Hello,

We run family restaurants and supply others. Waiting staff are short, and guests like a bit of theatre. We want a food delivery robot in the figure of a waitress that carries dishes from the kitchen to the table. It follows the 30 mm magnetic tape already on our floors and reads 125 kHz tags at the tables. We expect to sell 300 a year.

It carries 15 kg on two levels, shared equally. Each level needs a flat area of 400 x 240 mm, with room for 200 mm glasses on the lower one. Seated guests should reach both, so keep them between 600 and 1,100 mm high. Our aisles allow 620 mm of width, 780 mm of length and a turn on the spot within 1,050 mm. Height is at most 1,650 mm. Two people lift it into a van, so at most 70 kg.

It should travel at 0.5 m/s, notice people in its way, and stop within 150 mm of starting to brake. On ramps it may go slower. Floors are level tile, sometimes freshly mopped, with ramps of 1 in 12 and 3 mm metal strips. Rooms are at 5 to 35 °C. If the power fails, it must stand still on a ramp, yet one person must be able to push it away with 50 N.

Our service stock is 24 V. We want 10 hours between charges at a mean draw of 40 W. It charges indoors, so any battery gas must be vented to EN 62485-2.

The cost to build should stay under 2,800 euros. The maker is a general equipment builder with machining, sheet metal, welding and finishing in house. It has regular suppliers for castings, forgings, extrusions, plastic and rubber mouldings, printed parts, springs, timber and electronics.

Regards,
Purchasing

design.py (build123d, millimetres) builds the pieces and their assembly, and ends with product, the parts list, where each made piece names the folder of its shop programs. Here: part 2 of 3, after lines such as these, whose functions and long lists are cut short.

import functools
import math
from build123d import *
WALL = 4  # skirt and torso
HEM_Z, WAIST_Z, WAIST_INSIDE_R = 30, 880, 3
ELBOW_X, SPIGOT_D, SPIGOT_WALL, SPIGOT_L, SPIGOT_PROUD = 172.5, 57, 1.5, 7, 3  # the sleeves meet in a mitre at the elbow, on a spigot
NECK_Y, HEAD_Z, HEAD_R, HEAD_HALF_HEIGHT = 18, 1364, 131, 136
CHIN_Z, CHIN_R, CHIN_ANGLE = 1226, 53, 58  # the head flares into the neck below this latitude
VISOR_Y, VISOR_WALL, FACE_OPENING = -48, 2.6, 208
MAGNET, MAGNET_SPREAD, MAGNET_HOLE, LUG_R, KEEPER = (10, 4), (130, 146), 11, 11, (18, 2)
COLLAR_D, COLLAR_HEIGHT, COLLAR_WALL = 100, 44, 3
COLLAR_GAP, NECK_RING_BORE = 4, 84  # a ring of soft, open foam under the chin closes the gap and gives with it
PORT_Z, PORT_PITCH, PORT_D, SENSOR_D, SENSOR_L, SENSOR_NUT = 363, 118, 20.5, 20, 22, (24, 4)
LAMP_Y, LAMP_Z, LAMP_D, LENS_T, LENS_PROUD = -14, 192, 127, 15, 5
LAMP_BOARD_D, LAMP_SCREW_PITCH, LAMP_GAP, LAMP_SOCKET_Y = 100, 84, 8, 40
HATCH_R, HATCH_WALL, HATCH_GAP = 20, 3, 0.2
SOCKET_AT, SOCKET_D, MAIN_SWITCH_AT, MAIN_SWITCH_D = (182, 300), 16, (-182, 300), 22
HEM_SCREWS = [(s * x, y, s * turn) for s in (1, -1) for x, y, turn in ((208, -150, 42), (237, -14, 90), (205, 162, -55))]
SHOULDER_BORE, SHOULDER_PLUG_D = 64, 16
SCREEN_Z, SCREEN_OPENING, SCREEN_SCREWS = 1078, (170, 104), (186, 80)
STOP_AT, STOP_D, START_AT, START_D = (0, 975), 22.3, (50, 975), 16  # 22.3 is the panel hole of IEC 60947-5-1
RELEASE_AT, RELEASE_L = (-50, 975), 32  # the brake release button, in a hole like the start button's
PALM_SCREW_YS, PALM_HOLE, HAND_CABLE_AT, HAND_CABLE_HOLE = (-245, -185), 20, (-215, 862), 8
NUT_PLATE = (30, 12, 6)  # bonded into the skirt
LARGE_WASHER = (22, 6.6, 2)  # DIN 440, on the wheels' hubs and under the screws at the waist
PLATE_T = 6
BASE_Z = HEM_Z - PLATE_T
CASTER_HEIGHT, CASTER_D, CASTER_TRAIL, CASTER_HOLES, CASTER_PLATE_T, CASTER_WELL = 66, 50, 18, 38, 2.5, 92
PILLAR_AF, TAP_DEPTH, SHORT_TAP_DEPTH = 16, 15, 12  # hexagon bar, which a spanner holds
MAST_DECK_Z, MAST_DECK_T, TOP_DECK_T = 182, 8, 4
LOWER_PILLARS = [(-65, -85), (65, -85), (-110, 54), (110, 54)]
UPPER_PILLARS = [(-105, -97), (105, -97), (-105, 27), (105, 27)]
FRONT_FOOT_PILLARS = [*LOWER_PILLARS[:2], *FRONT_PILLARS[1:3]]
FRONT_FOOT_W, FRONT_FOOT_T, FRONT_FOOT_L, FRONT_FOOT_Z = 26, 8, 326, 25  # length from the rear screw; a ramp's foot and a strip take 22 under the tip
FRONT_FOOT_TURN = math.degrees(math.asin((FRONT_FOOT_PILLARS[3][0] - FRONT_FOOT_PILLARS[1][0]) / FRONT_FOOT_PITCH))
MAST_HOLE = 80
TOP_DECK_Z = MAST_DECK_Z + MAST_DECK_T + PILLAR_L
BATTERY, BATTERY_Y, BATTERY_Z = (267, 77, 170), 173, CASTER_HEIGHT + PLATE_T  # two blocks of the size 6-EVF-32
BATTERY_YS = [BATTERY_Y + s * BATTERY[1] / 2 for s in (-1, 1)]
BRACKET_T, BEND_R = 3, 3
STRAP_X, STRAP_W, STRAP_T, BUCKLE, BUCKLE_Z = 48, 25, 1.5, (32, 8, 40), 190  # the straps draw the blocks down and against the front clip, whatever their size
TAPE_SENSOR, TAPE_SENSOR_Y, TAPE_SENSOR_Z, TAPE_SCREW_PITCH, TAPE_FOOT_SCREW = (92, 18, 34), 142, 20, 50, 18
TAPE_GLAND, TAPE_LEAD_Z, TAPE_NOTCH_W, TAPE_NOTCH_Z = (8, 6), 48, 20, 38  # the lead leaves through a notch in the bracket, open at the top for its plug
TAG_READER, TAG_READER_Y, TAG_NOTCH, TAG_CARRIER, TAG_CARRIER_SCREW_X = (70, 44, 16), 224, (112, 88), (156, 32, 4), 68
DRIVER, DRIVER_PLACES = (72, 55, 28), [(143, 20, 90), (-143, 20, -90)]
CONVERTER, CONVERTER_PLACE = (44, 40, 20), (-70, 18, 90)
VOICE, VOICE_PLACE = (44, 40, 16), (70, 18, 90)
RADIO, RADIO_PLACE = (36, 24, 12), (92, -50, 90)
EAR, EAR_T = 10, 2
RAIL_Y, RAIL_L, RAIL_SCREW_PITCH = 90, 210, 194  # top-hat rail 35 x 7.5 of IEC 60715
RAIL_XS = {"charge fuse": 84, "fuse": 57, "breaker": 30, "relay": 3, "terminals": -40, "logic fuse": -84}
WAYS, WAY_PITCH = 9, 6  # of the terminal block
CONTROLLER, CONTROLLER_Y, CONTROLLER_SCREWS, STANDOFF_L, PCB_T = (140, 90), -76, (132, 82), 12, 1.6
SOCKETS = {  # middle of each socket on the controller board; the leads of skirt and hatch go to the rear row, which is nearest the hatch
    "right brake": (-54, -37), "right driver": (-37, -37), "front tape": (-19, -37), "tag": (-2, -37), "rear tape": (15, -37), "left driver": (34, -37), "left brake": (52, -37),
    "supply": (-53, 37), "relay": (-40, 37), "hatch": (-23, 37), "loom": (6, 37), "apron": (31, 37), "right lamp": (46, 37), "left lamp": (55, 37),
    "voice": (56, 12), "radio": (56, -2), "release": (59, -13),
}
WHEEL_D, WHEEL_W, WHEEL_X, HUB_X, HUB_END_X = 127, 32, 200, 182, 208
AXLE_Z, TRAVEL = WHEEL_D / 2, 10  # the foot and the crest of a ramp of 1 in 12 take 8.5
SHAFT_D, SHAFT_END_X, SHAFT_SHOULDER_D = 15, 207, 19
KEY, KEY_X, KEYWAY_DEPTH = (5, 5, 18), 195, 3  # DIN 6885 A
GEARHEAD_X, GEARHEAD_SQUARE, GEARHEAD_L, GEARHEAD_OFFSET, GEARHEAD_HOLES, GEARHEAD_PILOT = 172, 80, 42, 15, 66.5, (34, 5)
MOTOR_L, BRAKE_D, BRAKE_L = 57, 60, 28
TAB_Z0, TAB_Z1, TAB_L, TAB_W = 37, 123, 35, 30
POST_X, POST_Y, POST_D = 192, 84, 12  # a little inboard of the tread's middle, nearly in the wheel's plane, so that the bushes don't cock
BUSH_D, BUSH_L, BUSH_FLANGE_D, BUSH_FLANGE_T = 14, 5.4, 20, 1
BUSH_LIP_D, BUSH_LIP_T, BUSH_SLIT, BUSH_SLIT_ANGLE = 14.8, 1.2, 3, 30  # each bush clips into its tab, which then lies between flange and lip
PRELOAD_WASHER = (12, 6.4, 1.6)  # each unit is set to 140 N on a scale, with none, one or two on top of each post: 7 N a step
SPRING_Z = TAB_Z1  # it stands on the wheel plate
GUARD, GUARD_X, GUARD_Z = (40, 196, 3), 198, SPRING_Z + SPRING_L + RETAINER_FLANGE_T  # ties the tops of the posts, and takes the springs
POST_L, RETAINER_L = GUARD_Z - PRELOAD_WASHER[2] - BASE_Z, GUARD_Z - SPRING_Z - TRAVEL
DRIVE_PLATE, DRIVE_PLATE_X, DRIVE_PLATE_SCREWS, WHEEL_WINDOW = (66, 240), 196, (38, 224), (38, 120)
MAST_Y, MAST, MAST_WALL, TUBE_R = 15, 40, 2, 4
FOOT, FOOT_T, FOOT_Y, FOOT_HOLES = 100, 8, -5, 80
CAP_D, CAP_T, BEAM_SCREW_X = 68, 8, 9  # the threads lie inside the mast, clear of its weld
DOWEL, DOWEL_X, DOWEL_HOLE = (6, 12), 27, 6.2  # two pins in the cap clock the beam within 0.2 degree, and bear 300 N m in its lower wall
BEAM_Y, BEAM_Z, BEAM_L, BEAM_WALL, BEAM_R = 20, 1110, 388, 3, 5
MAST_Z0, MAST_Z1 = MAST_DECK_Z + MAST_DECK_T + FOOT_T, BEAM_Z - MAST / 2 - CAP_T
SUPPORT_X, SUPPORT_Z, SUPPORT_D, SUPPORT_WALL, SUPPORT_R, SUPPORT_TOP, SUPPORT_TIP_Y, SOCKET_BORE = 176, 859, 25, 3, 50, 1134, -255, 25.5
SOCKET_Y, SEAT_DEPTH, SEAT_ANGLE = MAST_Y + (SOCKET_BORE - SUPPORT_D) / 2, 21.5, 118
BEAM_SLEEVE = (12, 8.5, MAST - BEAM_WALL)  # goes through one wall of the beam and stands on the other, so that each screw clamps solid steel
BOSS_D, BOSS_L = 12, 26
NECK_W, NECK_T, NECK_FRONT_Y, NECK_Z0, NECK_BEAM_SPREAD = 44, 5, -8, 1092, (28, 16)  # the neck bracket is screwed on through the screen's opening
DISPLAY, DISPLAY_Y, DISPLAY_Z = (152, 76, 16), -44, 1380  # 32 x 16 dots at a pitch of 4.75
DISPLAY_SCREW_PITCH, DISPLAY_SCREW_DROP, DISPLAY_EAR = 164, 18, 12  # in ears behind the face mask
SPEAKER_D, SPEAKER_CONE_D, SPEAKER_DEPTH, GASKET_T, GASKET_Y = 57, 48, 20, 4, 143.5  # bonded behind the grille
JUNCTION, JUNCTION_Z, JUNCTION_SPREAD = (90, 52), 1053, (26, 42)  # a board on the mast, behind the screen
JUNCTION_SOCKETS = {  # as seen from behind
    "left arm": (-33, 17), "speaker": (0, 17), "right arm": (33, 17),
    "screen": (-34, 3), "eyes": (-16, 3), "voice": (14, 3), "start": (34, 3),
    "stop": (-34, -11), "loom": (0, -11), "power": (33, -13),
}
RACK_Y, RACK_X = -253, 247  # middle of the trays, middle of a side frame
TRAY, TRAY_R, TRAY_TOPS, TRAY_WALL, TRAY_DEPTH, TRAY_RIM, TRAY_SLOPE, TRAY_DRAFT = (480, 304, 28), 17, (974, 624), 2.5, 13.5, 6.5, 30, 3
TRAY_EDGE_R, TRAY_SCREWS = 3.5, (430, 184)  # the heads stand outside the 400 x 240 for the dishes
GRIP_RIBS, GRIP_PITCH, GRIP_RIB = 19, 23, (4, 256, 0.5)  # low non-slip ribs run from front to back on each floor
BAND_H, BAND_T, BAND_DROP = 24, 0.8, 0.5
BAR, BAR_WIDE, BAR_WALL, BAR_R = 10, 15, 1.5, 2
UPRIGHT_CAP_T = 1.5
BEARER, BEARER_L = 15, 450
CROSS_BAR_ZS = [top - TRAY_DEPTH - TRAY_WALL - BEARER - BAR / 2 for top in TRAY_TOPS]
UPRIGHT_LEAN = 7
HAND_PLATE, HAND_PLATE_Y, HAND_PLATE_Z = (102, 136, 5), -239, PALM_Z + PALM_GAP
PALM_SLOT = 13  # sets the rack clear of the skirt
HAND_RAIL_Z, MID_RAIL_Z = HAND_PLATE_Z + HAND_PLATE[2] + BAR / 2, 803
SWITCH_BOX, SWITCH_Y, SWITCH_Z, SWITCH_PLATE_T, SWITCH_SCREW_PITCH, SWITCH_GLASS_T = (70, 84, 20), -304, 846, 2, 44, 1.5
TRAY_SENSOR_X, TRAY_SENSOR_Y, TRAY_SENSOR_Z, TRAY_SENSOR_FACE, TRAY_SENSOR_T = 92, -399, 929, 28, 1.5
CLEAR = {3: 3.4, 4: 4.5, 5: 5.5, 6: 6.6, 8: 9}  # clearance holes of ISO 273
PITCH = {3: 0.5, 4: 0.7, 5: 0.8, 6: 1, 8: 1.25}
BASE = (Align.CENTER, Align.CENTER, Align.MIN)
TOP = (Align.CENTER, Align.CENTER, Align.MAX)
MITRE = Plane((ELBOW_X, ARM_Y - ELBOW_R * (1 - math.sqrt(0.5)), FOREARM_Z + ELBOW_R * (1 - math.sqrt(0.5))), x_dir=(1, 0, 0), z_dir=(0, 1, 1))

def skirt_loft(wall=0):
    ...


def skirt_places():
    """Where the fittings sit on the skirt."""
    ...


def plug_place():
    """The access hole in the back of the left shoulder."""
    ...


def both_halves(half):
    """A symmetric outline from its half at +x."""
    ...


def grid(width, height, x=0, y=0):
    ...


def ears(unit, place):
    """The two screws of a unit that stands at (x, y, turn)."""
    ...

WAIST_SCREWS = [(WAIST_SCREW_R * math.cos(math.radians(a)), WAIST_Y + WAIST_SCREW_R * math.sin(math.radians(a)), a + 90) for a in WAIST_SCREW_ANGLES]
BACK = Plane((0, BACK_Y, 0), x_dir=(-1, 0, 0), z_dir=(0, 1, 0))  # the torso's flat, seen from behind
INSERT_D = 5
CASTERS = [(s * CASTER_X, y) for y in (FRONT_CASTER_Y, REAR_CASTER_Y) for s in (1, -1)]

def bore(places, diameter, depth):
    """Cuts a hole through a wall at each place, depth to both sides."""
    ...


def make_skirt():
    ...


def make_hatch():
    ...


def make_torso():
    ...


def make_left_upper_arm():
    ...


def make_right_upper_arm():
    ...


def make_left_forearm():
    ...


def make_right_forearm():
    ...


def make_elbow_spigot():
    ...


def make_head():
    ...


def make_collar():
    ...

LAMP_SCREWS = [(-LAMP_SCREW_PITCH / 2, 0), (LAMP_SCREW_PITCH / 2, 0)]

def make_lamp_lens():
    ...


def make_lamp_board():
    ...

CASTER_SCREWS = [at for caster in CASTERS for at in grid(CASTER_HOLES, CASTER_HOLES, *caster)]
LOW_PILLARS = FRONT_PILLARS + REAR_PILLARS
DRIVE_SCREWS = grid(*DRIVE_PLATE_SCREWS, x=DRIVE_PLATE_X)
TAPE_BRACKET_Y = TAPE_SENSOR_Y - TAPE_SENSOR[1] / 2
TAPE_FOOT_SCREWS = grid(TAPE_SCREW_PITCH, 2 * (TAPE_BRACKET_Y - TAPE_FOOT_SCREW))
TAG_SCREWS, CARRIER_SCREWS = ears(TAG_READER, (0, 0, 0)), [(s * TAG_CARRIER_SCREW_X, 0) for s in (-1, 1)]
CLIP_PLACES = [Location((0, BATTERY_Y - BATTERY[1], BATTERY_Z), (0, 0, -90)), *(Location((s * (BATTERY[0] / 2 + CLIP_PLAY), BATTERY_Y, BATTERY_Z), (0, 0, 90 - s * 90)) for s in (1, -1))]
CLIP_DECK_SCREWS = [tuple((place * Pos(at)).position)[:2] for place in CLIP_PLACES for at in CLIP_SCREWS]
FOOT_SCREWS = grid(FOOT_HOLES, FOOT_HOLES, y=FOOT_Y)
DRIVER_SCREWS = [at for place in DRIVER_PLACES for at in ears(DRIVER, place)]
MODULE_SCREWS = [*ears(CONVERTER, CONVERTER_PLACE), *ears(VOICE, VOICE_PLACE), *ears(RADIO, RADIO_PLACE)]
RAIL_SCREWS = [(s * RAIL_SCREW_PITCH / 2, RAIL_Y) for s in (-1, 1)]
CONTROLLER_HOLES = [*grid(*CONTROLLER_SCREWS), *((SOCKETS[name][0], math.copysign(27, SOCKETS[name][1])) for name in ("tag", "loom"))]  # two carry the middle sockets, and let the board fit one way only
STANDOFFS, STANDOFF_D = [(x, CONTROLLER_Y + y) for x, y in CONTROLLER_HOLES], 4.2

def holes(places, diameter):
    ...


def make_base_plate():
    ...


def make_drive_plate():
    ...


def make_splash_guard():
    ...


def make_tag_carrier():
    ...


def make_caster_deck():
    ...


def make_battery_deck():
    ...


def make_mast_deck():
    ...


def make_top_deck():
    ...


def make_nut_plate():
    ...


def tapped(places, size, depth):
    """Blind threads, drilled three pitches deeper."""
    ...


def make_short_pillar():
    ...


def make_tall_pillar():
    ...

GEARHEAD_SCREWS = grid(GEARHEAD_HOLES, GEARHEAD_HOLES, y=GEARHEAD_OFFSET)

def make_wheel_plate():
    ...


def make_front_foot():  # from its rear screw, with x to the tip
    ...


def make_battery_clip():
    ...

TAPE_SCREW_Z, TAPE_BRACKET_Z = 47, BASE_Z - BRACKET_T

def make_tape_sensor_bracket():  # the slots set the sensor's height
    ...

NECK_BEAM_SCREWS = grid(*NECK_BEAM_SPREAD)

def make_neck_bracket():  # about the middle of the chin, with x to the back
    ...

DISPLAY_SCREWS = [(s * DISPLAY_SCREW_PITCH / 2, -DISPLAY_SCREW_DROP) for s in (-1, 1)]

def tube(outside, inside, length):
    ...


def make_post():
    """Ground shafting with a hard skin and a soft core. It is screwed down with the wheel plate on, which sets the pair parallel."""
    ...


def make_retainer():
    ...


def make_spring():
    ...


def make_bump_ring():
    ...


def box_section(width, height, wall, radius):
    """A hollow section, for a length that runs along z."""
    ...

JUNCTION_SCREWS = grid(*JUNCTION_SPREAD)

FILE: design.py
def make_mast():
    with BuildPart() as mast:
        extrude(box_section(MAST, MAST, MAST_WALL, TUBE_R), amount=MAST_Z1 - MAST_Z0)
        bore([Plane.XZ.offset(-MAST / 2) * Pos(x, JUNCTION_Z - MAST_Z0 + z) for x, z in JUNCTION_SCREWS], 3, 2 * MAST_WALL)
    return mast.part


def make_mast_foot():
    with BuildPart() as foot:
        with BuildSketch():
            RectangleRounded(FOOT, FOOT, 8)
            holes(grid(FOOT_HOLES, FOOT_HOLES), CLEAR[8])
            holes([(0, MAST_Y - FOOT_Y)], 10)  # vents the tube
        extrude(amount=FOOT_T)
    return foot.part


BEAM_SCREWS, SLEEVE_HOLE = [(-BEAM_SCREW_X, 0), (BEAM_SCREW_X, 0)], BEAM_SLEEVE[0] + 0.3
DOWELS, DOWEL_SEAT = [(-DOWEL_X, 0), (DOWEL_X, 0)], DOWEL[0] - 0.02


def make_mast_cap():
    with BuildPart() as cap:
        with BuildSketch():
            Circle(CAP_D / 2)
            holes([(x, BEAM_Y - MAST_Y) for x, _ in BEAM_SCREWS], 8)
            holes([(x, BEAM_Y - MAST_Y) for x, _ in DOWELS], DOWEL_SEAT)
        extrude(amount=CAP_T)
    return cap.part


def make_shoulder_beam():
    with BuildPart() as beam:
        extrude(Plane.YZ * box_section(MAST, MAST, BEAM_WALL, BEAM_R), amount=BEAM_L / 2, both=True)
        bore(BEAM_SCREWS, CLEAR[8], MAST)
        bore([(x, y, -MAST / 2) for x, y in DOWELS], DOWEL_HOLE, 2 * BEAM_WALL)
        bore([(s * SUPPORT_X, SOCKET_Y - BEAM_Y) for s in (1, -1)], SOCKET_BORE, MAST)
        bore([Plane.XZ * Pos(s * SUPPORT_X, 0) for s in (1, -1)], CLEAR[8], MAST)
        bore([(x, y, MAST / 2) for x, y in BEAM_SCREWS] + [Plane.XZ.offset(-MAST / 2) * Pos(s * SUPPORT_X, 0) for s in (1, -1)], SLEEVE_HOLE, 2 * BEAM_WALL)
        bore([Plane.XZ.offset(-MAST / 2) * Pos(point) for point in NECK_BEAM_SCREWS], 5, 2 * BEAM_WALL)
    return beam.part


def make_beam_sleeve():
    return tube(*BEAM_SLEEVE)


def seat_height(diameter):
    """From the point of the seat's cone to where it has that diameter."""
    return diameter / 2 / math.tan(math.radians(SEAT_ANGLE / 2))


def make_shoulder_sleeve():
    outside, inside, length = BEAM_SLEEVE
    nose = seat_height(outside) - seat_height(inside)
    with BuildPart() as sleeve:
        with BuildSketch(Plane.XZ):
            Polygon((inside / 2, 0), (outside / 2, nose), (outside / 2, length), (inside / 2, length), align=None)
        revolve(axis=Axis.Z)
    return sleeve.part


def make_arm_support():
    """About the corner of its two legs."""
    with BuildPart() as support:
        with BuildLine(Plane.YZ) as path:
            FilletPolyline((0, SUPPORT_TOP - SUPPORT_Z), (0, 0), (SUPPORT_TIP_Y - MAST_Y, 0), radius=SUPPORT_R)
        with BuildSketch(Plane.XY.offset(SUPPORT_TOP - SUPPORT_Z)):
            Circle(SUPPORT_D / 2)
            Circle(SUPPORT_D / 2 - SUPPORT_WALL, mode=Mode.SUBTRACT)
        sweep(path=path.wire())
        bore([Plane.XZ * Pos(0, BEAM_Z - SUPPORT_Z)], CLEAR[8], SUPPORT_D)
        bore([Plane.XZ.offset(-SUPPORT_D / 2) * Pos(0, BEAM_Z - SUPPORT_Z)], SLEEVE_HOLE, SEAT_DEPTH)
        with Locations(Plane.XZ.offset(SEAT_DEPTH - SUPPORT_D / 2) * Pos(0, BEAM_Z - SUPPORT_Z)):
            Cone(SLEEVE_HOLE / 2, 0, seat_height(SLEEVE_HOLE), align=BASE, mode=Mode.SUBTRACT)
        bore([(0, y - MAST_Y) for y in PALM_SCREW_YS], SLEEVE_HOLE, SUPPORT_D)
    return support.part


def make_palm_boss():
    return tube(BOSS_D, 6, BOSS_L)


PALM_SPACER_L = HAND_PLATE_Z - SUPPORT_Z - BOSS_L / 2


def make_palm_spacer():
    return tube(BOSS_D, CLEAR[6], PALM_SPACER_L)


# ================================================================ rack
@functools.cache
def tray_body(wall=0, deeper=0):
    """The tray filled from below, with its top at z = 0; with a wall, its hollow underside."""
    length, width, height = TRAY
    spread, slope = math.tan(math.radians(TRAY_DRAFT)), math.radians(TRAY_SLOPE)
    lean = (BAND_DROP + BAND_H) * spread  # the band seats on the wall with its lower edge
    inset = wall + lean + 0.1
    recess = lean + TRAY_RIM - wall * math.tan(math.pi / 4 - slope / 2)
    with BuildPart() as body:
        with BuildSketch(Plane.XY.offset(-wall)):
            RectangleRounded(length - 2 * inset, width - 2 * inset, TRAY_R - inset)
        extrude(amount=-(height - wall + deeper), taper=-TRAY_DRAFT)
        with BuildSketch(Plane.XY.offset(-wall)):
            RectangleRounded(length - 2 * recess, width - 2 * recess, TRAY_R + TRAY_RIM - recess)
        extrude(amount=-TRAY_DEPTH, taper=TRAY_SLOPE, mode=Mode.SUBTRACT)
        fillet(body.edges().group_by(Axis.Z)[-1], TRAY_EDGE_R - wall)
        with BuildSketch(Plane.XY.offset(-TRAY_DEPTH - wall)):
            with GridLocations(GRIP_PITCH, 0, GRIP_RIBS, 1):
                Rectangle(*GRIP_RIB[:2])
        extrude(amount=GRIP_RIB[2], taper=45)
    return body.part


def make_tray():
    with BuildPart() as tray:
        add(tray_body())
        add(tray_body(TRAY_WALL, 1), mode=Mode.SUBTRACT)
        bore(grid(*TRAY_SCREWS), CLEAR[4], TRAY[2])
    return tray.part


BEARER_SCREWS = [(-TRAY_SCREWS[0] / 2, 0), (TRAY_SCREWS[0] / 2, 0)]
CROSS_BAR_L = 2 * RACK_X - BAR
UPRIGHT_L = (CROSS_BAR_ZS[0] - CROSS_BAR_ZS[1] + BAR) / math.cos(math.radians(UPRIGHT_LEAN))


def upright_y(z):
    """From the middle of the rack to the middle of an upright, at that height."""
    return TRAY_SCREWS[1] / 2 + (CROSS_BAR_ZS[0] - z) * math.tan(math.radians(UPRIGHT_LEAN))


def rail_length(z):
    return 2 * upright_y(z) - BAR_WIDE / math.cos(math.radians(UPRIGHT_LEAN))


def mitred(width, height, length, start, end):
    """Tube along z, with its ends cut at these angles about y."""
    with BuildPart() as piece:
        extrude(box_section(width, height, BAR_WALL, BAR_R), amount=length, both=True)
        split(bisect_by=Plane(Location((0, 0, -length / 2), (0, -start, 0))))
        split(bisect_by=Plane(Location((0, 0, length / 2), (0, -end, 0))), keep=Keep.BOTTOM)
    return piece.part


def make_upright():
    return mitred(BAR_WIDE, BAR, UPRIGHT_L, -UPRIGHT_LEAN, -UPRIGHT_LEAN)


def make_upright_cap():
    with BuildPart() as cap:
        with BuildSketch():
            RectangleRounded(BAR, BAR_WIDE, BAR_R)
        extrude(amount=UPRIGHT_CAP_T)
    return cap.part


def rail(z):
    return mitred(BAR, BAR, rail_length(z), UPRIGHT_LEAN, -UPRIGHT_LEAN)


def make_top_rail():
    return rail(CROSS_BAR_ZS[0])


def make_hand_rail():
    return rail(HAND_RAIL_Z)


def make_middle_rail():
    return rail(MID_RAIL_Z)


def make_bottom_rail():
    return rail(CROSS_BAR_ZS[1])


def drilled_bar(width, height, length):
    with BuildPart() as bar:
        extrude(Plane.YZ * box_section(width, height, BAR_WALL, BAR_R), amount=length / 2, both=True)
        bore(BEARER_SCREWS, CLEAR[4], height)
    return bar.part


def make_cross_bar():
    return drilled_bar(BAR_WIDE, BAR, CROSS_BAR_L)


def make_tray_bearer():
    return drilled_bar(BEARER, BEARER, BEARER_L)


HAND_PLATE_X = RACK_X + BAR / 2 - HAND_PLATE[0] / 2


def make_hand_plate():
    with BuildPart() as plate:
        with BuildSketch():
            RectangleRounded(*HAND_PLATE[:2], 3)
            with Locations(*((SUPPORT_X - HAND_PLATE_X, y - HAND_PLATE_Y) for y in PALM_SCREW_YS)):
                SlotOverall(PALM_SLOT, CLEAR[6], rotation=90, mode=Mode.SUBTRACT)
        extrude(amount=HAND_PLATE[2] / 2, both=True)
    return plate.part


SWITCH_SCREWS = [(0, -SWITCH_SCREW_PITCH / 2), (0, SWITCH_SCREW_PITCH / 2)]


def make_switch_plate():
    with BuildPart() as plate:
        with BuildSketch():
            RectangleRounded(SWITCH_BOX[0], SWITCH_BOX[1] + BAR, 3)
            holes(SWITCH_SCREWS, CLEAR[4])
            holes([(0, 0)], 12)
        extrude(amount=SWITCH_PLATE_T)
    return plate.part


def make_controller_board():
    with BuildPart() as board:
        with BuildSketch():
            Rectangle(*CONTROLLER)
            holes(CONTROLLER_HOLES, 3.2)
        extrude(amount=PCB_T)
    return board.part


def make_loom_junction():
    with BuildPart() as board:
        with BuildSketch():
            Rectangle(*JUNCTION)
            holes(JUNCTION_SCREWS, 3.2)
        extrude(amount=PCB_T)
    return board.part


# ================================================================ bought parts
BUTTON_HEAD = {3: (5.7, 1.65, 2), 4: (7.6, 2.2, 2.5), 5: (9.5, 2.75, 3), 6: (10.5, 3.3, 4)}  # across, high, key
CAP_HEAD = {5: (8.5, 4), 8: (13, 6)}  # across, key


def key_socket(z, key, depth):
    with BuildSketch(Plane.XY.offset(z), mode=Mode.PRIVATE) as socket:
        RegularPolygon(key / 2, 6, major_radius=False)
    extrude(socket.sketch, amount=-depth, mode=Mode.SUBTRACT)


@functools.cache
def button_screw(size, length):
    across, high, key = BUTTON_HEAD[size]
    with BuildPart() as screw:
        with BuildSketch(Plane.XZ):
            with BuildLine():
                Polyline((0.22 * across, high), (0, high), (0, -length), (size / 2, -length), (size / 2, 0), (across / 2, 0), (across / 2, 0.15 * high))
                RadiusArc((across / 2, 0.15 * high), (0.22 * across, high), -0.55 * across)
            make_face()
        revolve(axis=Axis.Z)
        key_socket(high, key, 0.6 * high)
    return screw.part


@functools.cache
def cap_screw(size, length):
    across, key = CAP_HEAD[size]
    with BuildPart() as screw:
        Cylinder(across / 2, size, align=BASE)
        Cylinder(size / 2, length, align=TOP)
        key_socket(size, key, 0.55 * size)
    return screw.part


def make_countersunk_screw():  # ISO 10642 M6 x 16
    with BuildPart() as screw:
        Cone(3, 6.72, 3.72, align=TOP)
        Cylinder(3, 16, align=TOP)
        key_socket(0, 4, 2.5)
    return screw.part


def make_dowel():
    with BuildPart() as dowel:
        Cylinder(DOWEL[0] / 2, DOWEL[1], align=BASE)
        chamfer(dowel.edges().filter_by(GeomType.CIRCLE), 0.6)
    return dowel.part


def make_magnet():
    with BuildPart() as magnet:
        Cylinder(MAGNET[0] / 2, MAGNET[1], align=BASE)
    return magnet.part


def nut(size, across, height):
    with BuildPart() as piece:
        with BuildSketch():
            RegularPolygon(across / 2, 6, major_radius=False)
            Circle(size / 2, mode=Mode.SUBTRACT)
        extrude(amount=height)
    return piece.part


def flanged(diameter, length, flange_d, flange_t, inside=0):
    """A barrel that goes down through a panel at z = 0, under a flange."""
    with BuildPart() as piece:
        Cylinder(flange_d / 2, flange_t, align=BASE)
        Cylinder(diameter / 2, length, align=TOP)
        if inside:
            bore([(0, 0)], inside, length + flange_t)
    return piece.part


def grommet(hole, panel, wall):
    """Its groove sits in a panel whose top is at z = 0."""
    with BuildPart() as piece:
        add(flanged(hole, panel, hole + 5, 2))
        with Locations((0, 0, -panel)):
            Cylinder(hole / 2 + 1, 1.5, align=TOP)
        bore([(0, 0)], hole - 2 * wall, 2 * panel)
    return piece.part


def make_shoulder_plug():
    """Soft, and made over size."""
    with BuildPart() as piece:
        Cylinder(SHOULDER_PLUG_D / 2 + 0.3, 8, align=TOP)
    return piece.part


def make_bush():
    """The slit lets the lip through its seat; once the post is in, the bush can't close again."""
    with BuildPart() as bush:
        add(flanged(BUSH_D, BUSH_L - BUSH_FLANGE_T - BUSH_LIP_T, BUSH_FLANGE_D, BUSH_FLANGE_T))
        with Locations((0, 0, BUSH_FLANGE_T - BUSH_L)):
            Cone(BUSH_LIP_D / 2 - BUSH_LIP_T / 2, BUSH_LIP_D / 2, BUSH_LIP_T, align=BASE)
        bore([(0, 0)], POST_D + 0.08, BUSH_L)
        Box(BUSH_FLANGE_D, BUSH_SLIT, 3 * BUSH_L, rotation=(BUSH_SLIT_ANGLE, 0, 0), align=(Align.MIN, Align.CENTER, Align.CENTER), mode=Mode.SUBTRACT)
    return bush.part


def make_insert():
    with BuildPart() as insert:
        Cylinder(INSERT_D / 2, 4, align=TOP)
        bore([(0, 0)], 4, 4)
    return insert.part


def make_ultrasonic_sensor():
    with BuildPart() as sensor:
        add(flanged(SENSOR_D, SENSOR_L, 24, 2))
        chamfer(sensor.edges().sort_by(Axis.Z)[-1], 0.8)
        with Locations((0, 0, 2)):
            Cylinder(8, 0.5, align=TOP, mode=Mode.SUBTRACT)
    return sensor.part


def make_charge_socket():
    with BuildPart() as socket:
        add(flanged(SOCKET_D, 16, 19, 6))
        with Locations((0, 0, 6)):
            Cylinder(6, 9, align=TOP, mode=Mode.SUBTRACT)
    return socket.part


def make_main_switch():
    with BuildPart() as switch:
        add(flanged(MAIN_SWITCH_D, 38, 29, 5))
        with Locations((0, 0, 5)):
            Box(6, 24, 12, align=BASE)
    return switch.part


def make_stop_mushroom():
    with BuildPart() as mushroom:
        Cylinder(8, 6, align=BASE)
        with Locations((0, 0, 6)):
            Cylinder(20, 13, align=BASE)
        fillet(mushroom.edges().sort_by(Axis.Z)[-1], 6)
    return mushroom.part


def make_screen():
    with BuildPart() as screen:
        with BuildSketch():
            RectangleRounded(SCREEN_SCREWS[0] + 12, SCREEN_OPENING[1] + 12, 6)
            holes(grid(*SCREEN_SCREWS), CLEAR[4])
        extrude(amount=4)
        with BuildSketch():
            RectangleRounded(SCREEN_OPENING[0] - 2, SCREEN_OPENING[1] - 2, 5)
        extrude(amount=-22)
        with Locations((0, 0, 4)):
            Box(154, 86, 1, align=TOP, mode=Mode.SUBTRACT)
    return screen.part


def module(size):
    """A closed unit with an ear at each end and a socket on top."""
    length, width, height = size
    with BuildPart() as unit:
        with BuildSketch():
            RectangleRounded(length + 2 * EAR, width, 3)
            holes(ears(size, (0, 0, 0)), CLEAR[4])
        extrude(amount=EAR_T)
        Box(length, width, height, align=BASE)
        with Locations((0, 0, height)):
            Box(0.6 * length, 8, 3, align=TOP, mode=Mode.SUBTRACT)
    return unit.part


def make_tape_sensor():
    with BuildPart() as sensor:
        Box(*TAPE_SENSOR, align=BASE)
        with Locations(Plane.XZ.offset(TAPE_SENSOR[1] / 2) * Pos(0, TAPE_LEAD_Z - TAPE_SENSOR_Z)):
            Cylinder(TAPE_GLAND[0] / 2, TAPE_GLAND[1], align=BASE)
        for x, y, z in TAPE_THREADS:
            bore([Plane.XZ.offset(-y) * Pos(x, z)], 4, 7)
    return sensor.part


TAPE_THREADS = [(s * TAPE_SCREW_PITCH / 2, -TAPE_SENSOR[1] / 2, TAPE_SCREW_Z - TAPE_SENSOR_Z) for s in (1, -1)]


TERMINAL, TERMINAL_WELL = (12, 2, 12), (24, 20, 16)  # sunk into two corners of a battery
TERMINALS = [((BATTERY[0] - TERMINAL_WELL[0]) / 2, s * (BATTERY[1] - TERMINAL_WELL[1]) / 2, BATTERY[2] - TERMINAL_WELL[2]) for s in (-1, 1)]


def make_battery():
    with BuildPart() as battery:
        Box(*BATTERY, align=BASE)
        fillet(battery.edges().group_by(Axis.Z)[-1], 4)
        with Locations(*TERMINALS):
            Box(*TERMINAL_WELL, align=BASE, mode=Mode.SUBTRACT)
            Box(*TERMINAL, align=BASE)
    return battery.part


def make_terminal_cover():
    with BuildPart() as cover:
        Box(*(side - 2 for side in TERMINAL_WELL), align=BASE)
        Box(TERMINAL[0], TERMINAL[1] - 0.4, TERMINAL[2], align=BASE, mode=Mode.SUBTRACT)  # grips the blade
        bore([(0, 0, TERMINAL_WELL[2])], 5, TERMINAL_WELL[2] - TERMINAL[2])
    return cover.part


def make_battery_strap():
    """Round both blocks and their deck, about the deck's underside; the buckle faces the hatch."""
    depth, height = 2 * BATTERY[1], PLATE_T + BATTERY[2]
    with BuildPart() as strap:
        with BuildSketch(Plane.YZ * Pos(0, height / 2)):
            RectangleRounded(depth + 2 * STRAP_T, height + 2 * STRAP_T, STRAP_T)
            Rectangle(depth, height, mode=Mode.SUBTRACT)
        extrude(amount=STRAP_W / 2, both=True)
        with Locations((0, (depth + BUCKLE[1]) / 2, BUCKLE_Z - CASTER_HEIGHT)):
            Box(*BUCKLE)
    return strap.part


def make_rail():
    with BuildPart() as piece:
        with BuildSketch(Plane.YZ):
            Polygon(*both_halves([(13.5, 0), (13.5, 6.5), (17.5, 6.5), (17.5, 7.5), (12.5, 7.5), (12.5, 1)]), align=None)
        extrude(amount=RAIL_L / 2, both=True)
        bore([(x, 0) for x, _ in RAIL_SCREWS], CLEAR[4], 2)
    return piece.part


RAIL_UNITS = {"fuse": (17.5, 78, 56), "breaker": (17.5, 80, 64), "relay": (30, 66, 52), "terminals": (WAYS * WAY_PITCH, 56, 36), "charge fuse": (8, 56, 36), "logic fuse": (8, 56, 36)}


def rail_unit(name):
    """A housing that snaps over the rail, with a terminal step at each end."""
    width, depth, height = RAIL_UNITS[name]
    with BuildPart() as unit:
        with BuildSketch(Plane.YZ):
            Polygon(*both_halves([(17.6, 7.5), (17.6, 6.5), (17, 6.5), (17.6, 3), (19, 3), (19, 7.5), (depth / 2, 7.5), (depth / 2, 0.7 * height + 7.5), (depth / 2 - 14, 0.7 * height + 7.5), (depth / 2 - 14, height + 7.5)]), align=None)
        extrude(amount=width / 2, both=True)
    return unit.part


def make_caster_plate():
    with BuildPart() as plate:
        with BuildSketch(Plane.XY.offset(CASTER_HEIGHT)):
            RectangleRounded(CASTER_HOLES + 12, CASTER_HOLES + 12, 5)
            holes(grid(CASTER_HOLES, CASTER_HOLES), CLEAR[5])
        extrude(amount=-CASTER_PLATE_T)
        with BuildSketch(Plane.XZ):  # ball race and king pin
            Polygon((0, 52), (7, 52), (7, 53.95), (4, 53.95), (4, 58), (17, 58), (17, CASTER_HEIGHT - 1), (0, CASTER_HEIGHT - 1), align=None)
        revolve(axis=Axis.Z)
    return plate.part


def make_caster_fork():
    with BuildPart() as fork:
        with Locations((0, 0, 54)):
            Cylinder(18, 3.95, align=BASE)
        with BuildSketch(Plane.YZ.offset(11), Plane.YZ.offset(-13)):
            Polygon((-12, 55), (CASTER_TRAIL - 6, 19), (CASTER_TRAIL + 7, 19), (CASTER_TRAIL + 7, 30), (12, 55), align=None)
        extrude(amount=2)
        with Locations(Plane.YZ * Pos(CASTER_TRAIL, CASTER_D / 2)):
            Cylinder(3, 28)
        bore([(0, 0, 56)], 8.1, 2)
    return fork.part


def make_caster_wheel():
    with BuildPart() as wheel:
        Cylinder(CASTER_D / 2, 19)
        fillet(wheel.edges().filter_by(GeomType.CIRCLE), 4)
        Cylinder(7, 21.8)
        bore([(0, 0)], 6.1, 12)
    return wheel.part


def make_gear_motor():
    """About its output shaft, with the gearhead's face at z = 0."""
    with BuildPart() as motor:
        with BuildSketch():
            with Locations((0, GEARHEAD_OFFSET)):
                RectangleRounded(GEARHEAD_SQUARE, GEARHEAD_SQUARE, 6)
        extrude(amount=-GEARHEAD_L - 10)
        with Locations((0, GEARHEAD_OFFSET, -GEARHEAD_L)):
            Cylinder(GEARHEAD_SQUARE / 2 - 1, MOTOR_L, align=TOP)
        with Locations((0, GEARHEAD_OFFSET, -GEARHEAD_L - MOTOR_L)):
            Cylinder(BRAKE_D / 2, BRAKE_L, align=TOP)
        Cylinder(GEARHEAD_PILOT[0] / 2, GEARHEAD_PILOT[1], align=BASE)
        bore(GEARHEAD_SCREWS, 5, 10)
        bore([(0, 0)], SHAFT_SHOULDER_D + 0.04, 30)
        bore([(0, 0, -27)], SHAFT_SHOULDER_D + 4, 3)
    return motor.part


def make_gear_motor_shaft():
    with BuildPart() as shaft:
        with Locations((0, 0, -29.95)):
            Cylinder(SHAFT_SHOULDER_D / 2 - 0.01, HUB_X - GEARHEAD_X + 29.95, align=BASE)
            Cylinder(SHAFT_SHOULDER_D / 2 + 1.9, 5.9, align=BASE)
        Cylinder(SHAFT_D / 2, SHAFT_END_X - GEARHEAD_X, align=BASE)
        chamfer(shaft.edges().sort_by(Axis.Z)[-1], 0.5)
        tapped([(0, 0, SHAFT_END_X - GEARHEAD_X)], 6, TAP_DEPTH)
        with BuildSketch(Plane.ZX.offset(SHAFT_D / 2)):
            with Locations((KEY_X - GEARHEAD_X, 0)):
                SlotOverall(KEY[2], KEY[0])
        extrude(amount=-KEYWAY_DEPTH, mode=Mode.SUBTRACT)
    return shaft.part


def make_key():
    with BuildPart() as key:
        with BuildSketch(Plane.ZX.offset(SHAFT_D / 2 - KEYWAY_DEPTH)):
            SlotOverall(KEY[2], KEY[0])
        extrude(amount=KEY[1])
    return key.part


RIM_D = WHEEL_D - 20


def make_wheel_hub():
    """From the face that bears on the shaft's shoulder."""
    inner, outer, end = WHEEL_X - WHEEL_W / 2 - HUB_X, WHEEL_X + WHEEL_W / 2 - HUB_X, HUB_END_X - HUB_X
    with BuildPart() as hub:
        with BuildSketch(Plane.XZ):
            Polygon((7.51, 0), (10, 0), (10, inner), (17, inner), (17, 14), (48, 14), (48, inner), (RIM_D / 2, inner), (RIM_D / 2, outer), (48, outer), (48, 21), (17, 21), (17, end), (7.51, end), align=None)
        revolve(axis=Axis.Z)
        with Locations((0, SHAFT_D / 2)):
            Box(KEY[0] + 0.02, 4.6, end, align=BASE, mode=Mode.SUBTRACT)
    return hub.part


def make_tyre():
    with BuildPart() as tyre:
        Cylinder(WHEEL_D / 2, WHEEL_W)
        fillet(tyre.edges().filter_by(GeomType.CIRCLE), 4)
        bore([(0, 0)], RIM_D, WHEEL_W)
    return tyre.part


def make_eye_display():
    """Its face is at z = 0."""
    width, height, depth = DISPLAY
    with BuildPart() as display:
        Box(width, height, depth, align=TOP)
        with BuildSketch(Plane.XY.offset(-depth)):
            with Locations((0, -DISPLAY_SCREW_DROP)):
                SlotCenterToCenter(DISPLAY_SCREW_PITCH, DISPLAY_EAR)
            holes(DISPLAY_SCREWS, CLEAR[3])
        extrude(amount=EAR_T)
    return display.part


def make_speaker():
    """Its rim is at z = 0."""
    with BuildPart() as speaker:
        with BuildSketch(Plane.XZ):
            Polygon((0, -7), (7, -7), (SPEAKER_CONE_D / 2, 0), (SPEAKER_D / 2, 0), (SPEAKER_D / 2, -3), (16, -11), (16, -SPEAKER_DEPTH), (0, -SPEAKER_DEPTH), align=None)
        revolve(axis=Axis.Z)
    return speaker.part


def make_switch_box():
    with BuildPart() as box:
        with BuildSketch():
            RectangleRounded(*SWITCH_BOX[:2], 2)
        extrude(amount=SWITCH_BOX[2])
        bore(SWITCH_SCREWS, 4, 8)
    return box.part


def make_switch_glass():
    with BuildPart() as glass:
        with BuildSketch():
            RectangleRounded(*SWITCH_BOX[:2], 2)
        extrude(amount=SWITCH_GLASS_T)
    return glass.part


# ================================================================ places
def at(x, y, z, turn=0):
    return Location((x, y, z), (0, 0, turn))


def under(x, y, z):
    """For a screw that goes in from below."""
    return Location((x, y, z), (180, 0, 0))


def facing(origin, way):
    """z along a level way, y upward."""
    return Location(Plane(origin, x_dir=Vector(0, 0, 1).cross(Vector(way)), z_dir=way))


SIDES = [at(0, 0, 0), at(0, 0, 0, 180)]  # the right drive unit is the left one, turned round
FLIP = Rot(180, 0, 0)


def on_axle(x, points=((0, 0),), flip=False):
    """Places on both drive units, with z along the axle and outward."""
    return [side * facing((x, 0, AXLE_Z), (1, 0, 0)) * Pos(point) * (FLIP if flip else Location()) for side in SIDES for point in points]


def on_posts(z, flip=False):
    return [side * (under if flip else at)(POST_X, y, z) for side in SIDES for y in (-POST_Y, POST_Y)]


MAST_DECK_TOP, TOP_DECK_TOP = MAST_DECK_Z + MAST_DECK_T, TOP_DECK_Z + TOP_DECK_T
CONTROLLER_Z = TOP_DECK_Z + STANDOFF_L
TAPE_SENSORS = [side * at(0, TAPE_SENSOR_Y, TAPE_SENSOR_Z) for side in reversed(SIDES)]
HEAD_AT = at(0, NECK_Y, HEAD_Z)
JUNCTION_AT = facing((0, MAST_Y + MAST / 2 + LAMP_GAP, JUNCTION_Z), (0, 1, 0))  # on the same spacers as the lamp boards
SHOULDER_SLEEVES = [facing((s * SUPPORT_X, MAST_Y + SUPPORT_D / 2 - SEAT_DEPTH - seat_height(SLEEVE_HOLE - BEAM_SLEEVE[1]), BEAM_Z), (0, 1, 0)) for s in (1, -1)]
DISPLAY_AT = facing((0, DISPLAY_Y, DISPLAY_Z), (0, -1, 0))
SPEAKER_AT = facing((0, GASKET_Y - GASKET_T, HEAD_Z), (0, 1, 0))

SCREEN_AT, STOP_PLACE, START_PLACE, RELEASE_PLACE = (Location(BACK) * Pos(point) for point in ((0, SCREEN_Z), STOP_AT, START_AT, RELEASE_AT))
ELBOWS = [Pos(x, 0, 0) * Location(MITRE) * Pos(0, 0, -SPIGOT_PROUD) for x in (0, -2 * ELBOW_X)]
PALM_SCREWS = [(s * SUPPORT_X, y) for s in (1, -1) for y in PALM_SCREW_YS]
SWITCHES = [facing((s * (RACK_X + BAR / 2), SWITCH_Y, SWITCH_Z), (s, 0, 0)) for s in (1, -1)]
TRAY_SENSORS = [facing((s * TRAY_SENSOR_X, TRAY_SENSOR_Y, TRAY_SENSOR_Z), (0, -1, 0)) for s in (1, -1)]
BAR_PLACES = [(RACK_Y + s * TRAY_SCREWS[1] / 2, z) for z in CROSS_BAR_ZS for s in (-1, 1)]
MID_HEIGHT = sum(CROSS_BAR_ZS) / 2
UPRIGHTS = [at(x, RACK_Y + s * upright_y(MID_HEIGHT), MID_HEIGHT, s * 90) * Rot(0, -UPRIGHT_LEAN, 0) for x in (RACK_X, -RACK_X) for s in (-1, 1)]
UPRIGHT_ENDS = [end(x, RACK_Y + s * upright_y(z), z) for x in (RACK_X, -RACK_X) for s in (-1, 1) for end, z in ((at, CROSS_BAR_ZS[0] + BAR / 2), (under, CROSS_BAR_ZS[1] - BAR / 2))]
FACE_AT = facing((0, VISOR_Y, HEAD_Z), (0, -1, 0))


def behind_skirt(place, across, wall=WALL):
    """Where a panel nut of that size seats on the hollow inside of the skirt or the hatch."""
    corners = [(place * Rot(0, 0, 60 * k) * Pos(across / math.sqrt(3), 0)).position for k in range(6)]
    depth = max(min((hit - corner).length for hit, _ in skirt_loft(wall).find_intersection_points(Axis(corner, outward(place)))) for corner in corners)
    return place * under(0, 0, -depth)


def rails(z):
    return [Location(Plane((x, RACK_Y, z), x_dir=(0, 0, 1), z_dir=(0, 1, 0))) for x in (RACK_X, -RACK_X)]


# ================================================================ words for the product's lists
UP, DOWN, FRONT, REAR, LEFT, RIGHT = [0, 0, 1], [0, 0, -1], [0, -1, 0], [0, 1, 0], [1, 0, 0], [-1, 0, 0]


def copies(name, last, first=1):
    return [f"{name}-{k}" for k in range(first, last + 1)]


def made(name, material, finish, **more):
    return {name: {"folder": name.lower().replace(" ", "_"), "material": material, "finish": finish, **more}}


def bought(what, *names, **more):
    return {name: {"bought": what, **more} for name in names}


def thread(size, start, end, male=False, pitch=None):
    return {"male": male, "d": size, "pitch": pitch or PITCH[size], "from": list(start), "to": list(end)}


def put(names, way=None, travel=None, **more):
    step = {"put": [names] if isinstance(names, str) else names, **more}
    return {**step, "from": list(way), "travel": travel} if way else step


def group(name, *steps):
    return {"group": name, "steps": list(steps)}


def outward(place):
    return Plane(place).z_dir


def cable(d, colour, *corners, ends_on="chassis"):
    """A run from corner to corner, with every corner rounded."""
    points = [Vector(corner) for corner in corners]
    legs = [b - a for a, b in zip(points, points[1:])]
    through = [(points[0], legs[0])]
    for k, (a, b) in enumerate(zip(legs, legs[1:])):
        room = min(a.length * (0.49 if k else 0.9), b.length * (0.49 if k < len(legs) - 2 else 0.9))
        reach = min(room, 5 * d * max(math.tan(math.radians(a.get_angle(b)) / 2), 0.4))
        through += [(points[k + 1] - a.normalized() * reach, a), (points[k + 1] + b.normalized() * reach, b)]
    through.append((points[-1], legs[-1]))
    bodies = ["chassis"] * (len(through) - 2) + [ends_on] * 2
    return {"d": d, "finish": f"{colour} rubber", "through": [[body, [round(v, 1) for v in point], [round(v, 3) for v in way.normalized()]] for body, (point, way) in zip(bodies, through)]}


def plug(point, rise, way=UP):
    """A cable's end on its terminal, and the first corner."""
    return [Vector(point), Vector(point) + Vector(way) * rise]


def on_board(name, rise):
    x, y = SOCKETS[name]
    return plug((x, CONTROLLER_Y + y, CONTROLLER_Z + PCB_T), rise)


def on_junction(name, rise):
    return plug((JUNCTION_AT * Pos(*JUNCTION_SOCKETS[name], PCB_T)).position, rise, REAR)


def on_rail(name, end, rise, aside=0):
    """The terminal at the front (-1) or rear (1) end of a unit on the rail."""
    _, depth, height = RAIL_UNITS[name]
    return plug((RAIL_XS[name] + aside, RAIL_Y + end * (depth / 2 - 7), TOP_DECK_TOP + 7.5 + 0.7 * height), rise)


def on_way(way, end, rise):
    """One way of the terminal block, counted from -x."""
    return on_rail("terminals", end, rise, (way - (WAYS + 1) / 2) * WAY_PITCH)


def on_module(size, place, deck, rise, along=0):
    x, y, turn = place
    return plug((at(x, y, deck, turn) * Pos(along, 0, size[2] - 3)).position, rise)


def on_battery(k, side, rise):
    return plug(Vector(TERMINALS[side > 0]) + (0, BATTERY_YS[k], BATTERY_Z + TERMINAL[2]), rise)


def behind(place, depth, rise, aside=(0, 0)):
    """The back of a part that goes through a panel."""
    return plug((place * Pos(*aside, -depth)).position, rise, -outward(place))


def to(end):
    return end[::-1]


if __name__ == "__main__":
    fittings = skirt_places()
    ports, rear_ports, hatch_seats = ([Location(plane) for plane in fittings[name]] for name in ("ports", "rear ports", "hatch"))
    lamps = [Location(plane) * Pos(0, 0, LENS_PROUD - LENS_T) for plane in fittings["lamps"]]
    socket, main_switch = Location(fittings["socket"]), Location(fittings["switch"])
    plugs = [facing((s * SUPPORT_X, plug_place().origin.Y, BEAM_Z), (0, 1, 0)) for s in (1, -1)]
    once = functools.cache(lambda make, *sizes: make(*sizes))
    m3, short_m4, m4, m5, long_m5, m6 = (button_screw(*size) for size in ((3, 6), (4, 6), (4, 8), (5, 8), (5, 12), (6, 16)))

    assembly = Compound(children=[
        at(0, 0, BASE_Z) * make_base_plate(),  # Base plate-1
        *[place * once(make_tape_sensor) for place in TAPE_SENSORS],  # Tape sensor
        *[side * at(0, TAPE_BRACKET_Y, TAPE_BRACKET_Z, 90) * once(make_tape_sensor_bracket) for side in reversed(SIDES)],  # Tape sensor bracket
        *[place * facing((x, y - BRACKET_T, z), (0, -1, 0)) * m4 for place in TAPE_SENSORS for x, y, z in TAPE_THREADS],  # Tape sensor screw
        *[under(x, y, TAPE_BRACKET_Z) * m5 for x, y in TAPE_FOOT_SCREWS],  # Bracket screw
        at(0, TAG_READER_Y, BASE_Z - TAG_CARRIER[2]) * make_tag_carrier(),  # Tag carrier-1
        *[under(x, TAG_READER_Y, BASE_Z - TAG_CARRIER[2]) * m5 for x, _ in CARRIER_SCREWS],  # Carrier screw
        at(0, TAG_READER_Y, BASE_Z) * module(TAG_READER),  # Tag reader-1
        *[at(x, TAG_READER_Y, BASE_Z + EAR_T) * button_screw(4, 12) for x, _ in TAG_SCREWS],  # Tag reader screw
        *[under(x, TAG_READER_Y, BASE_Z - TAG_CARRIER[2]) * once(nut, 4, 7, 5) for x, _ in TAG_SCREWS],  # Tag reader nut
        *[at(x, y, HEM_Z) * once(make_short_pillar) for x, y in LOW_PILLARS],  # Short pillar
        *[at(x, y, z) * once(make_tall_pillar) for points, z in ((LOWER_PILLARS, HEM_Z), (UPPER_PILLARS, MAST_DECK_TOP)) for x, y in points],  # Tall pillar
        *[at(x, y, BASE_Z - FRONT_FOOT_T, math.copysign(FRONT_FOOT_TURN, x) - 90) * once(make_front_foot) for x, y in FRONT_FOOT_PILLARS[:2]],  # Front foot
        *[under(x, y, BASE_Z - FRONT_FOOT_T) * button_screw(6, 25) for x, y in FRONT_FOOT_PILLARS],  # Front foot screw
        *[under(x, y, BASE_Z) * m6 for x, y in LOW_PILLARS + LOWER_PILLARS if (x, y) not in FRONT_FOOT_PILLARS],  # Base screw
        at(0, 0, CASTER_HEIGHT) * make_caster_deck(),  # Caster deck-1
        at(0, 0, CASTER_HEIGHT) * make_battery_deck(),  # Battery deck-1
        *[at(x, y, BATTERY_Z - 0.03) * once(make_countersunk_screw) for x, y in LOW_PILLARS],  # Low deck screw
        *[at(x, y, 0) * once(make_caster_plate) for x, y in CASTERS],  # Caster plate
        *[at(x, y, 0) * once(make_caster_fork) for x, y in CASTERS],  # Caster fork
        *[facing((x, y + CASTER_TRAIL, CASTER_D / 2), (1, 0, 0)) * once(make_caster_wheel) for x, y in CASTERS],  # Caster wheel
        *[under(x, y, CASTER_HEIGHT - CASTER_PLATE_T) * m5 for x, y in CASTER_SCREWS],  # Caster screw, thread lock
        *[place * once(make_battery_clip) for place in CLIP_PLACES],  # Battery clip
        *[at(x, y, BATTERY_Z + BRACKET_T) * m5 for x, y in CLIP_DECK_SCREWS],  # Clip screw
        *[at(0, y, BATTERY_Z) * once(make_battery) for y in BATTERY_YS],  # Battery
        *[at(0, y, BATTERY_Z) * Pos(point) * once(make_terminal_cover) for y in BATTERY_YS for point in TERMINALS],  # Terminal cover
        *[at(s * STRAP_X, BATTERY_Y, CASTER_HEIGHT) * once(make_battery_strap) for s in (1, -1)],  # Battery strap
        *[side * at(GEARHEAD_X, 0, AXLE_Z) * once(make_wheel_plate) for side in SIDES],  # Wheel plate
        *[place * once(make_bush) for place in on_posts(TAB_Z1 - BRACKET_T, True)],  # Upper bush
        *[place * once(make_bush) for place in on_posts(TAB_Z0, True)],  # Lower bush
        *[place * once(make_key) for place in on_axle(KEY_X)],  # Key
        *[place * once(make_wheel_hub) for place in on_axle(HUB_X)],  # Wheel hub
        *[place * once(make_tyre) for place in on_axle(WHEEL_X)],  # Tyre
        *[place * once(tube, *LARGE_WASHER) for place in on_axle(HUB_END_X)],  # End washer
        *[place * m6 for place in on_axle(HUB_END_X + LARGE_WASHER[2])],  # Wheel screw, thread lock
        *[place * once(make_gear_motor) for place in on_axle(GEARHEAD_X)],  # Gear motor
        *[place * once(make_gear_motor_shaft) for place in on_axle(GEARHEAD_X)],  # Gear motor shaft
        *[place * once(cap_screw, 5, 12) for place in on_axle(GEARHEAD_X + BRACKET_T, GEARHEAD_SCREWS)],  # Motor screw, thread lock
        *[side * at(DRIVE_PLATE_X, 0, BASE_Z - PLATE_T) * once(make_drive_plate) for side in SIDES],  # Drive plate
        *[side * under(x, y, BASE_Z - PLATE_T) * long_m5 for side in SIDES for x, y in DRIVE_SCREWS],  # Drive plate screw
        *[place * once(make_post) for place in on_posts(BASE_Z)],  # Post
        *[place * m6 for place in on_posts(BASE_Z - PLATE_T, True)],  # Post screw, thread lock
        *[place * once(make_bump_ring) for place in on_posts(BASE_Z)],  # Bump ring
        *[place * once(make_spring) for place in on_posts(SPRING_Z)],  # Spring
        *[place * once(tube, *PRELOAD_WASHER) for place in on_posts(BASE_Z + POST_L)],  # Preload washer
        *[place * once(make_retainer) for place in on_posts(GUARD_Z, True)],  # Retainer
        *[side * at(GUARD_X, 0, GUARD_Z) * once(make_splash_guard) for side in SIDES],  # Splash guard
        *[place * m6 for place in on_posts(GUARD_Z + GUARD[2])],  # Guard screw
        at(0, 0, MAST_DECK_Z) * make_mast_deck(),  # Mast deck-1
        *[at(x, y, MAST_DECK_TOP) * m6 for x, y in LOWER_PILLARS],  # Mast deck screw
        *[under(x, y, MAST_DECK_Z) * m6 for x, y in UPPER_PILLARS],  # Pillar screw
        at(0, FOOT_Y, MAST_DECK_TOP) * make_mast_foot(),  # Mast foot-1
        at(0, MAST_Y, MAST_Z0) * make_mast(),  # Mast-1
        at(0, MAST_Y, MAST_Z1) * make_mast_cap(),  # Mast cap-1
        *[at(x, BEAM_Y, MAST_Z1) * once(make_dowel) for x, _ in DOWELS],  # Beam dowel
        *[at(x, y, MAST_Z0) * once(cap_screw, 8, 30) for x, y in FOOT_SCREWS],  # Foot screw
        *[under(x, y, MAST_DECK_Z) * once(tube, 16, 8.4, 1.6) for x, y in FOOT_SCREWS],  # Foot washer
        *[under(x, y, MAST_DECK_Z - 1.6) * once(nut, 8, 13, 9.2) for x, y in FOOT_SCREWS],  # Foot nut
        at(0, 0, TOP_DECK_Z) * make_top_deck(),  # Top deck-1
        *[at(x, y, TOP_DECK_TOP) * m6 for x, y in UPPER_PILLARS],  # Top deck screw
        at(0, MAST_Y, TOP_DECK_TOP) * grommet(MAST_HOLE, TOP_DECK_T, 2),  # Grommet-1
        *[at(x, y, TOP_DECK_Z) * once(tube, STANDOFF_D, 3, STANDOFF_L) for x, y in STANDOFFS],  # Standoff
        at(0, CONTROLLER_Y, CONTROLLER_Z) * make_controller_board(),  # Controller board-1
        *[at(x, y, CONTROLLER_Z + PCB_T) * m3 for x, y in STANDOFFS],  # Board screw
        at(*CONVERTER_PLACE[:2], TOP_DECK_TOP, CONVERTER_PLACE[2]) * module(CONVERTER),  # Converter-1
        at(*VOICE_PLACE[:2], TOP_DECK_TOP, VOICE_PLACE[2]) * module(VOICE),  # Voice module-1
        at(*RADIO_PLACE[:2], TOP_DECK_TOP, RADIO_PLACE[2]) * module(RADIO),  # Radio module-1
        *[at(x, y, TOP_DECK_TOP + EAR_T) * short_m4 for x, y in MODULE_SCREWS],  # Module screw
        *[at(x, y, TOP_DECK_TOP, turn) * once(module, DRIVER) for x, y, turn in DRIVER_PLACES],  # Motor driver
        *[at(x, y, TOP_DECK_TOP + EAR_T) * short_m4 for x, y in DRIVER_SCREWS],  # Driver screw
        at(0, RAIL_Y, TOP_DECK_TOP) * make_rail(),  # Mounting rail-1
        *[at(x, y, TOP_DECK_TOP + 1) * short_m4 for x, y in RAIL_SCREWS],  # Rail screw
        at(RAIL_XS["fuse"], RAIL_Y, TOP_DECK_TOP) * rail_unit("fuse"),  # Fuse-1
        at(RAIL_XS["breaker"], RAIL_Y, TOP_DECK_TOP) * rail_unit("breaker"),  # Breaker-1
        at(RAIL_XS["relay"], RAIL_Y, TOP_DECK_TOP) * rail_unit("relay"),  # Drive relay-1
        at(RAIL_XS["terminals"], RAIL_Y, TOP_DECK_TOP) * rail_unit("terminals"),  # Terminal block-1
        *[at(RAIL_XS[name], RAIL_Y, TOP_DECK_TOP) * once(rail_unit, "logic fuse") for name in ("charge fuse", "logic fuse")],  # Branch fuse
        Location() * make_skirt(),  # Skirt-1
        *[at(x, y, HEM_Z + WALL, turn) * once(make_nut_plate) for x, y, turn in HEM_SCREWS],  # Nut plate
        *[at(x, y, WAIST_Z - WALL - NUT_PLATE[2], turn) * once(make_nut_plate) for x, y, turn in WAIST_SCREWS],  # Nut plate
        *[under(x, y, BASE_Z) * m6 for x, y, _ in HEM_SCREWS],  # Hem screw
        *[place * once(make_ultrasonic_sensor) for place in ports + TRAY_SENSORS + [port * Pos(0, 0, 0.05) for port in rear_ports]],  # Ultrasonic sensor
        *[place * once(nut, SENSOR_D, *SENSOR_NUT) for place in [behind_skirt(port, SENSOR_NUT[0]) for port in ports] + [seat * under(0, 0, -TRAY_SENSOR_T) for seat in TRAY_SENSORS]],  # Sensor nut
        *[behind_skirt(port, SENSOR_NUT[0], -HATCH_GAP) * once(nut, SENSOR_D, *SENSOR_NUT) for port in rear_ports],  # Sensor nut
        *[place * once(make_lamp_lens) for place in lamps],  # Lamp lens
        *[place * Pos(x, y, -LAMP_GAP) * once(tube, 6, 3.2, LAMP_GAP) for place in lamps for x, y in LAMP_SCREWS],  # Lamp spacer
        *[place * Pos(0, 0, -LAMP_GAP - PCB_T) * once(make_lamp_board) for place in lamps],  # Lamp board
        *[place * under(x, y, -LAMP_GAP - PCB_T) * once(button_screw, 3, 16) for place in lamps for x, y in LAMP_SCREWS],  # Lamp screw
        socket * make_charge_socket(),  # Charge socket-1
        behind_skirt(socket, 19) * nut(SOCKET_D, 19, 3),  # Socket nut-1
        main_switch * make_main_switch(),  # Main switch-1
        behind_skirt(main_switch, 26) * nut(MAIN_SWITCH_D, 26, 4),  # Switch nut-1
        *[place * once(make_insert) for place in hatch_seats + [SCREEN_AT * Pos(point) for point in grid(*SCREEN_SCREWS)]],  # Insert
        Location() * make_hatch(),  # Hatch-1
        *[place * Pos(0, 0, HATCH_WALL + HATCH_GAP + 0.08) * m4 for place in hatch_seats],  # Hatch screw
        Location() * make_torso(),  # Torso-1
        *[at(x, y, WAIST_Z + WALL) * once(tube, *LARGE_WASHER) for x, y, _ in WAIST_SCREWS],  # Waist washer
        *[at(x, y, WAIST_Z + WALL + LARGE_WASHER[2]) * m6 for x, y, _ in WAIST_SCREWS],  # Waist screw
        *[JUNCTION_AT * Pos(x, y, -LAMP_GAP) * once(tube, 6, 3.2, LAMP_GAP) for x, y in JUNCTION_SCREWS],  # Junction spacer
        JUNCTION_AT * make_loom_junction(),  # Loom junction-1
        *[JUNCTION_AT * Pos(x, y, PCB_T) * button_screw(3, 12) for x, y in JUNCTION_SCREWS],  # Junction screw
        SCREEN_AT * make_screen(),  # Touch screen-1
        *[SCREEN_AT * Pos(x, y, 4) * m4 for x, y in grid(*SCREEN_SCREWS)],  # Screen screw
        STOP_PLACE * flanged(22, 42, 30, 9),  # Stop button-1
        STOP_PLACE * Pos(0, 0, 9) * make_stop_mushroom(),  # Stop mushroom-1
        STOP_PLACE * under(0, 0, -WALL) * nut(22, 26, 4),  # Stop nut-1
        START_PLACE * flanged(START_D, 26, 18, 2),  # Start button-1
        START_PLACE * under(0, 0, -WALL) * nut(START_D, 19, 3),  # Start nut-1
        RELEASE_PLACE * flanged(START_D, RELEASE_L, 18, 4),  # Brake release button-1
        RELEASE_PLACE * under(0, 0, -WALL) * nut(START_D, 19, 3),  # Release nut-1
        at(0, BEAM_Y, BEAM_Z) * make_shoulder_beam(),  # Shoulder beam-1
        *[facing((s * SUPPORT_X, BEAM_Y - MAST / 2, BEAM_Z), (0, -1, 0)) * once(nut, 8, 14, 6.5) for s in (1, -1)],  # Weld nut
        *[at(x, BEAM_Y, BEAM_Z + BEAM_WALL - MAST / 2) * once(make_beam_sleeve) for x, _ in BEAM_SCREWS],  # Beam sleeve
        *[place * once(make_shoulder_sleeve) for place in SHOULDER_SLEEVES],  # Shoulder sleeve
        *[at(x, BEAM_Y, BEAM_Z + MAST / 2) * once(tube, 16, 8.4, 1.6) for x, _ in BEAM_SCREWS],  # Beam washer
        *[at(x, BEAM_Y, BEAM_Z + MAST / 2 + 1.6) * cap_screw(8, 50) for x, _ in BEAM_SCREWS],  # Beam screw, thread lock
        at(0, NECK_Y, CHIN_Z, 90) * make_neck_bracket(),  # Neck bracket-1
        *[facing((x, BEAM_Y + MAST / 2 + NECK_T, BEAM_Z + z), (0, 1, 0)) * button_screw(5, 10) for x, z in NECK_BEAM_SCREWS],  # Neck bracket screw
        Location() * make_left_upper_arm(),  # Left upper arm-1
        Location() * make_right_upper_arm(),  # Right upper arm-1
        *[at(s * SUPPORT_X, MAST_Y, SUPPORT_Z) * once(make_arm_support) for s in (1, -1)],  # Arm support
        *[at(x, y, SUPPORT_Z - BOSS_L / 2) * once(make_palm_boss) for x, y in PALM_SCREWS],  # Palm boss
        *[place * Pos(0, 0, BEAM_SLEEVE[2]) * cap_screw(8, 50) for place in SHOULDER_SLEEVES],  # Shoulder screw, thread lock
        *[place * Pos(0, 0, 1) * once(make_shoulder_plug) for place in plugs],  # Shoulder plug
        *[place * once(make_elbow_spigot) for place in ELBOWS],  # Elbow spigot
        Location() * make_left_forearm(),  # Left forearm-1
        Location() * make_right_forearm(),  # Right forearm-1
        *[at(x, y, SUPPORT_Z + BOSS_L / 2) * once(make_palm_spacer) for x, y in PALM_SCREWS],  # Palm spacer
        HEAD_AT * make_head(),  # Head-1
        at(0, NECK_Y, CHIN_Z - COLLAR_GAP - COLLAR_HEIGHT) * make_collar(),  # Collar-1
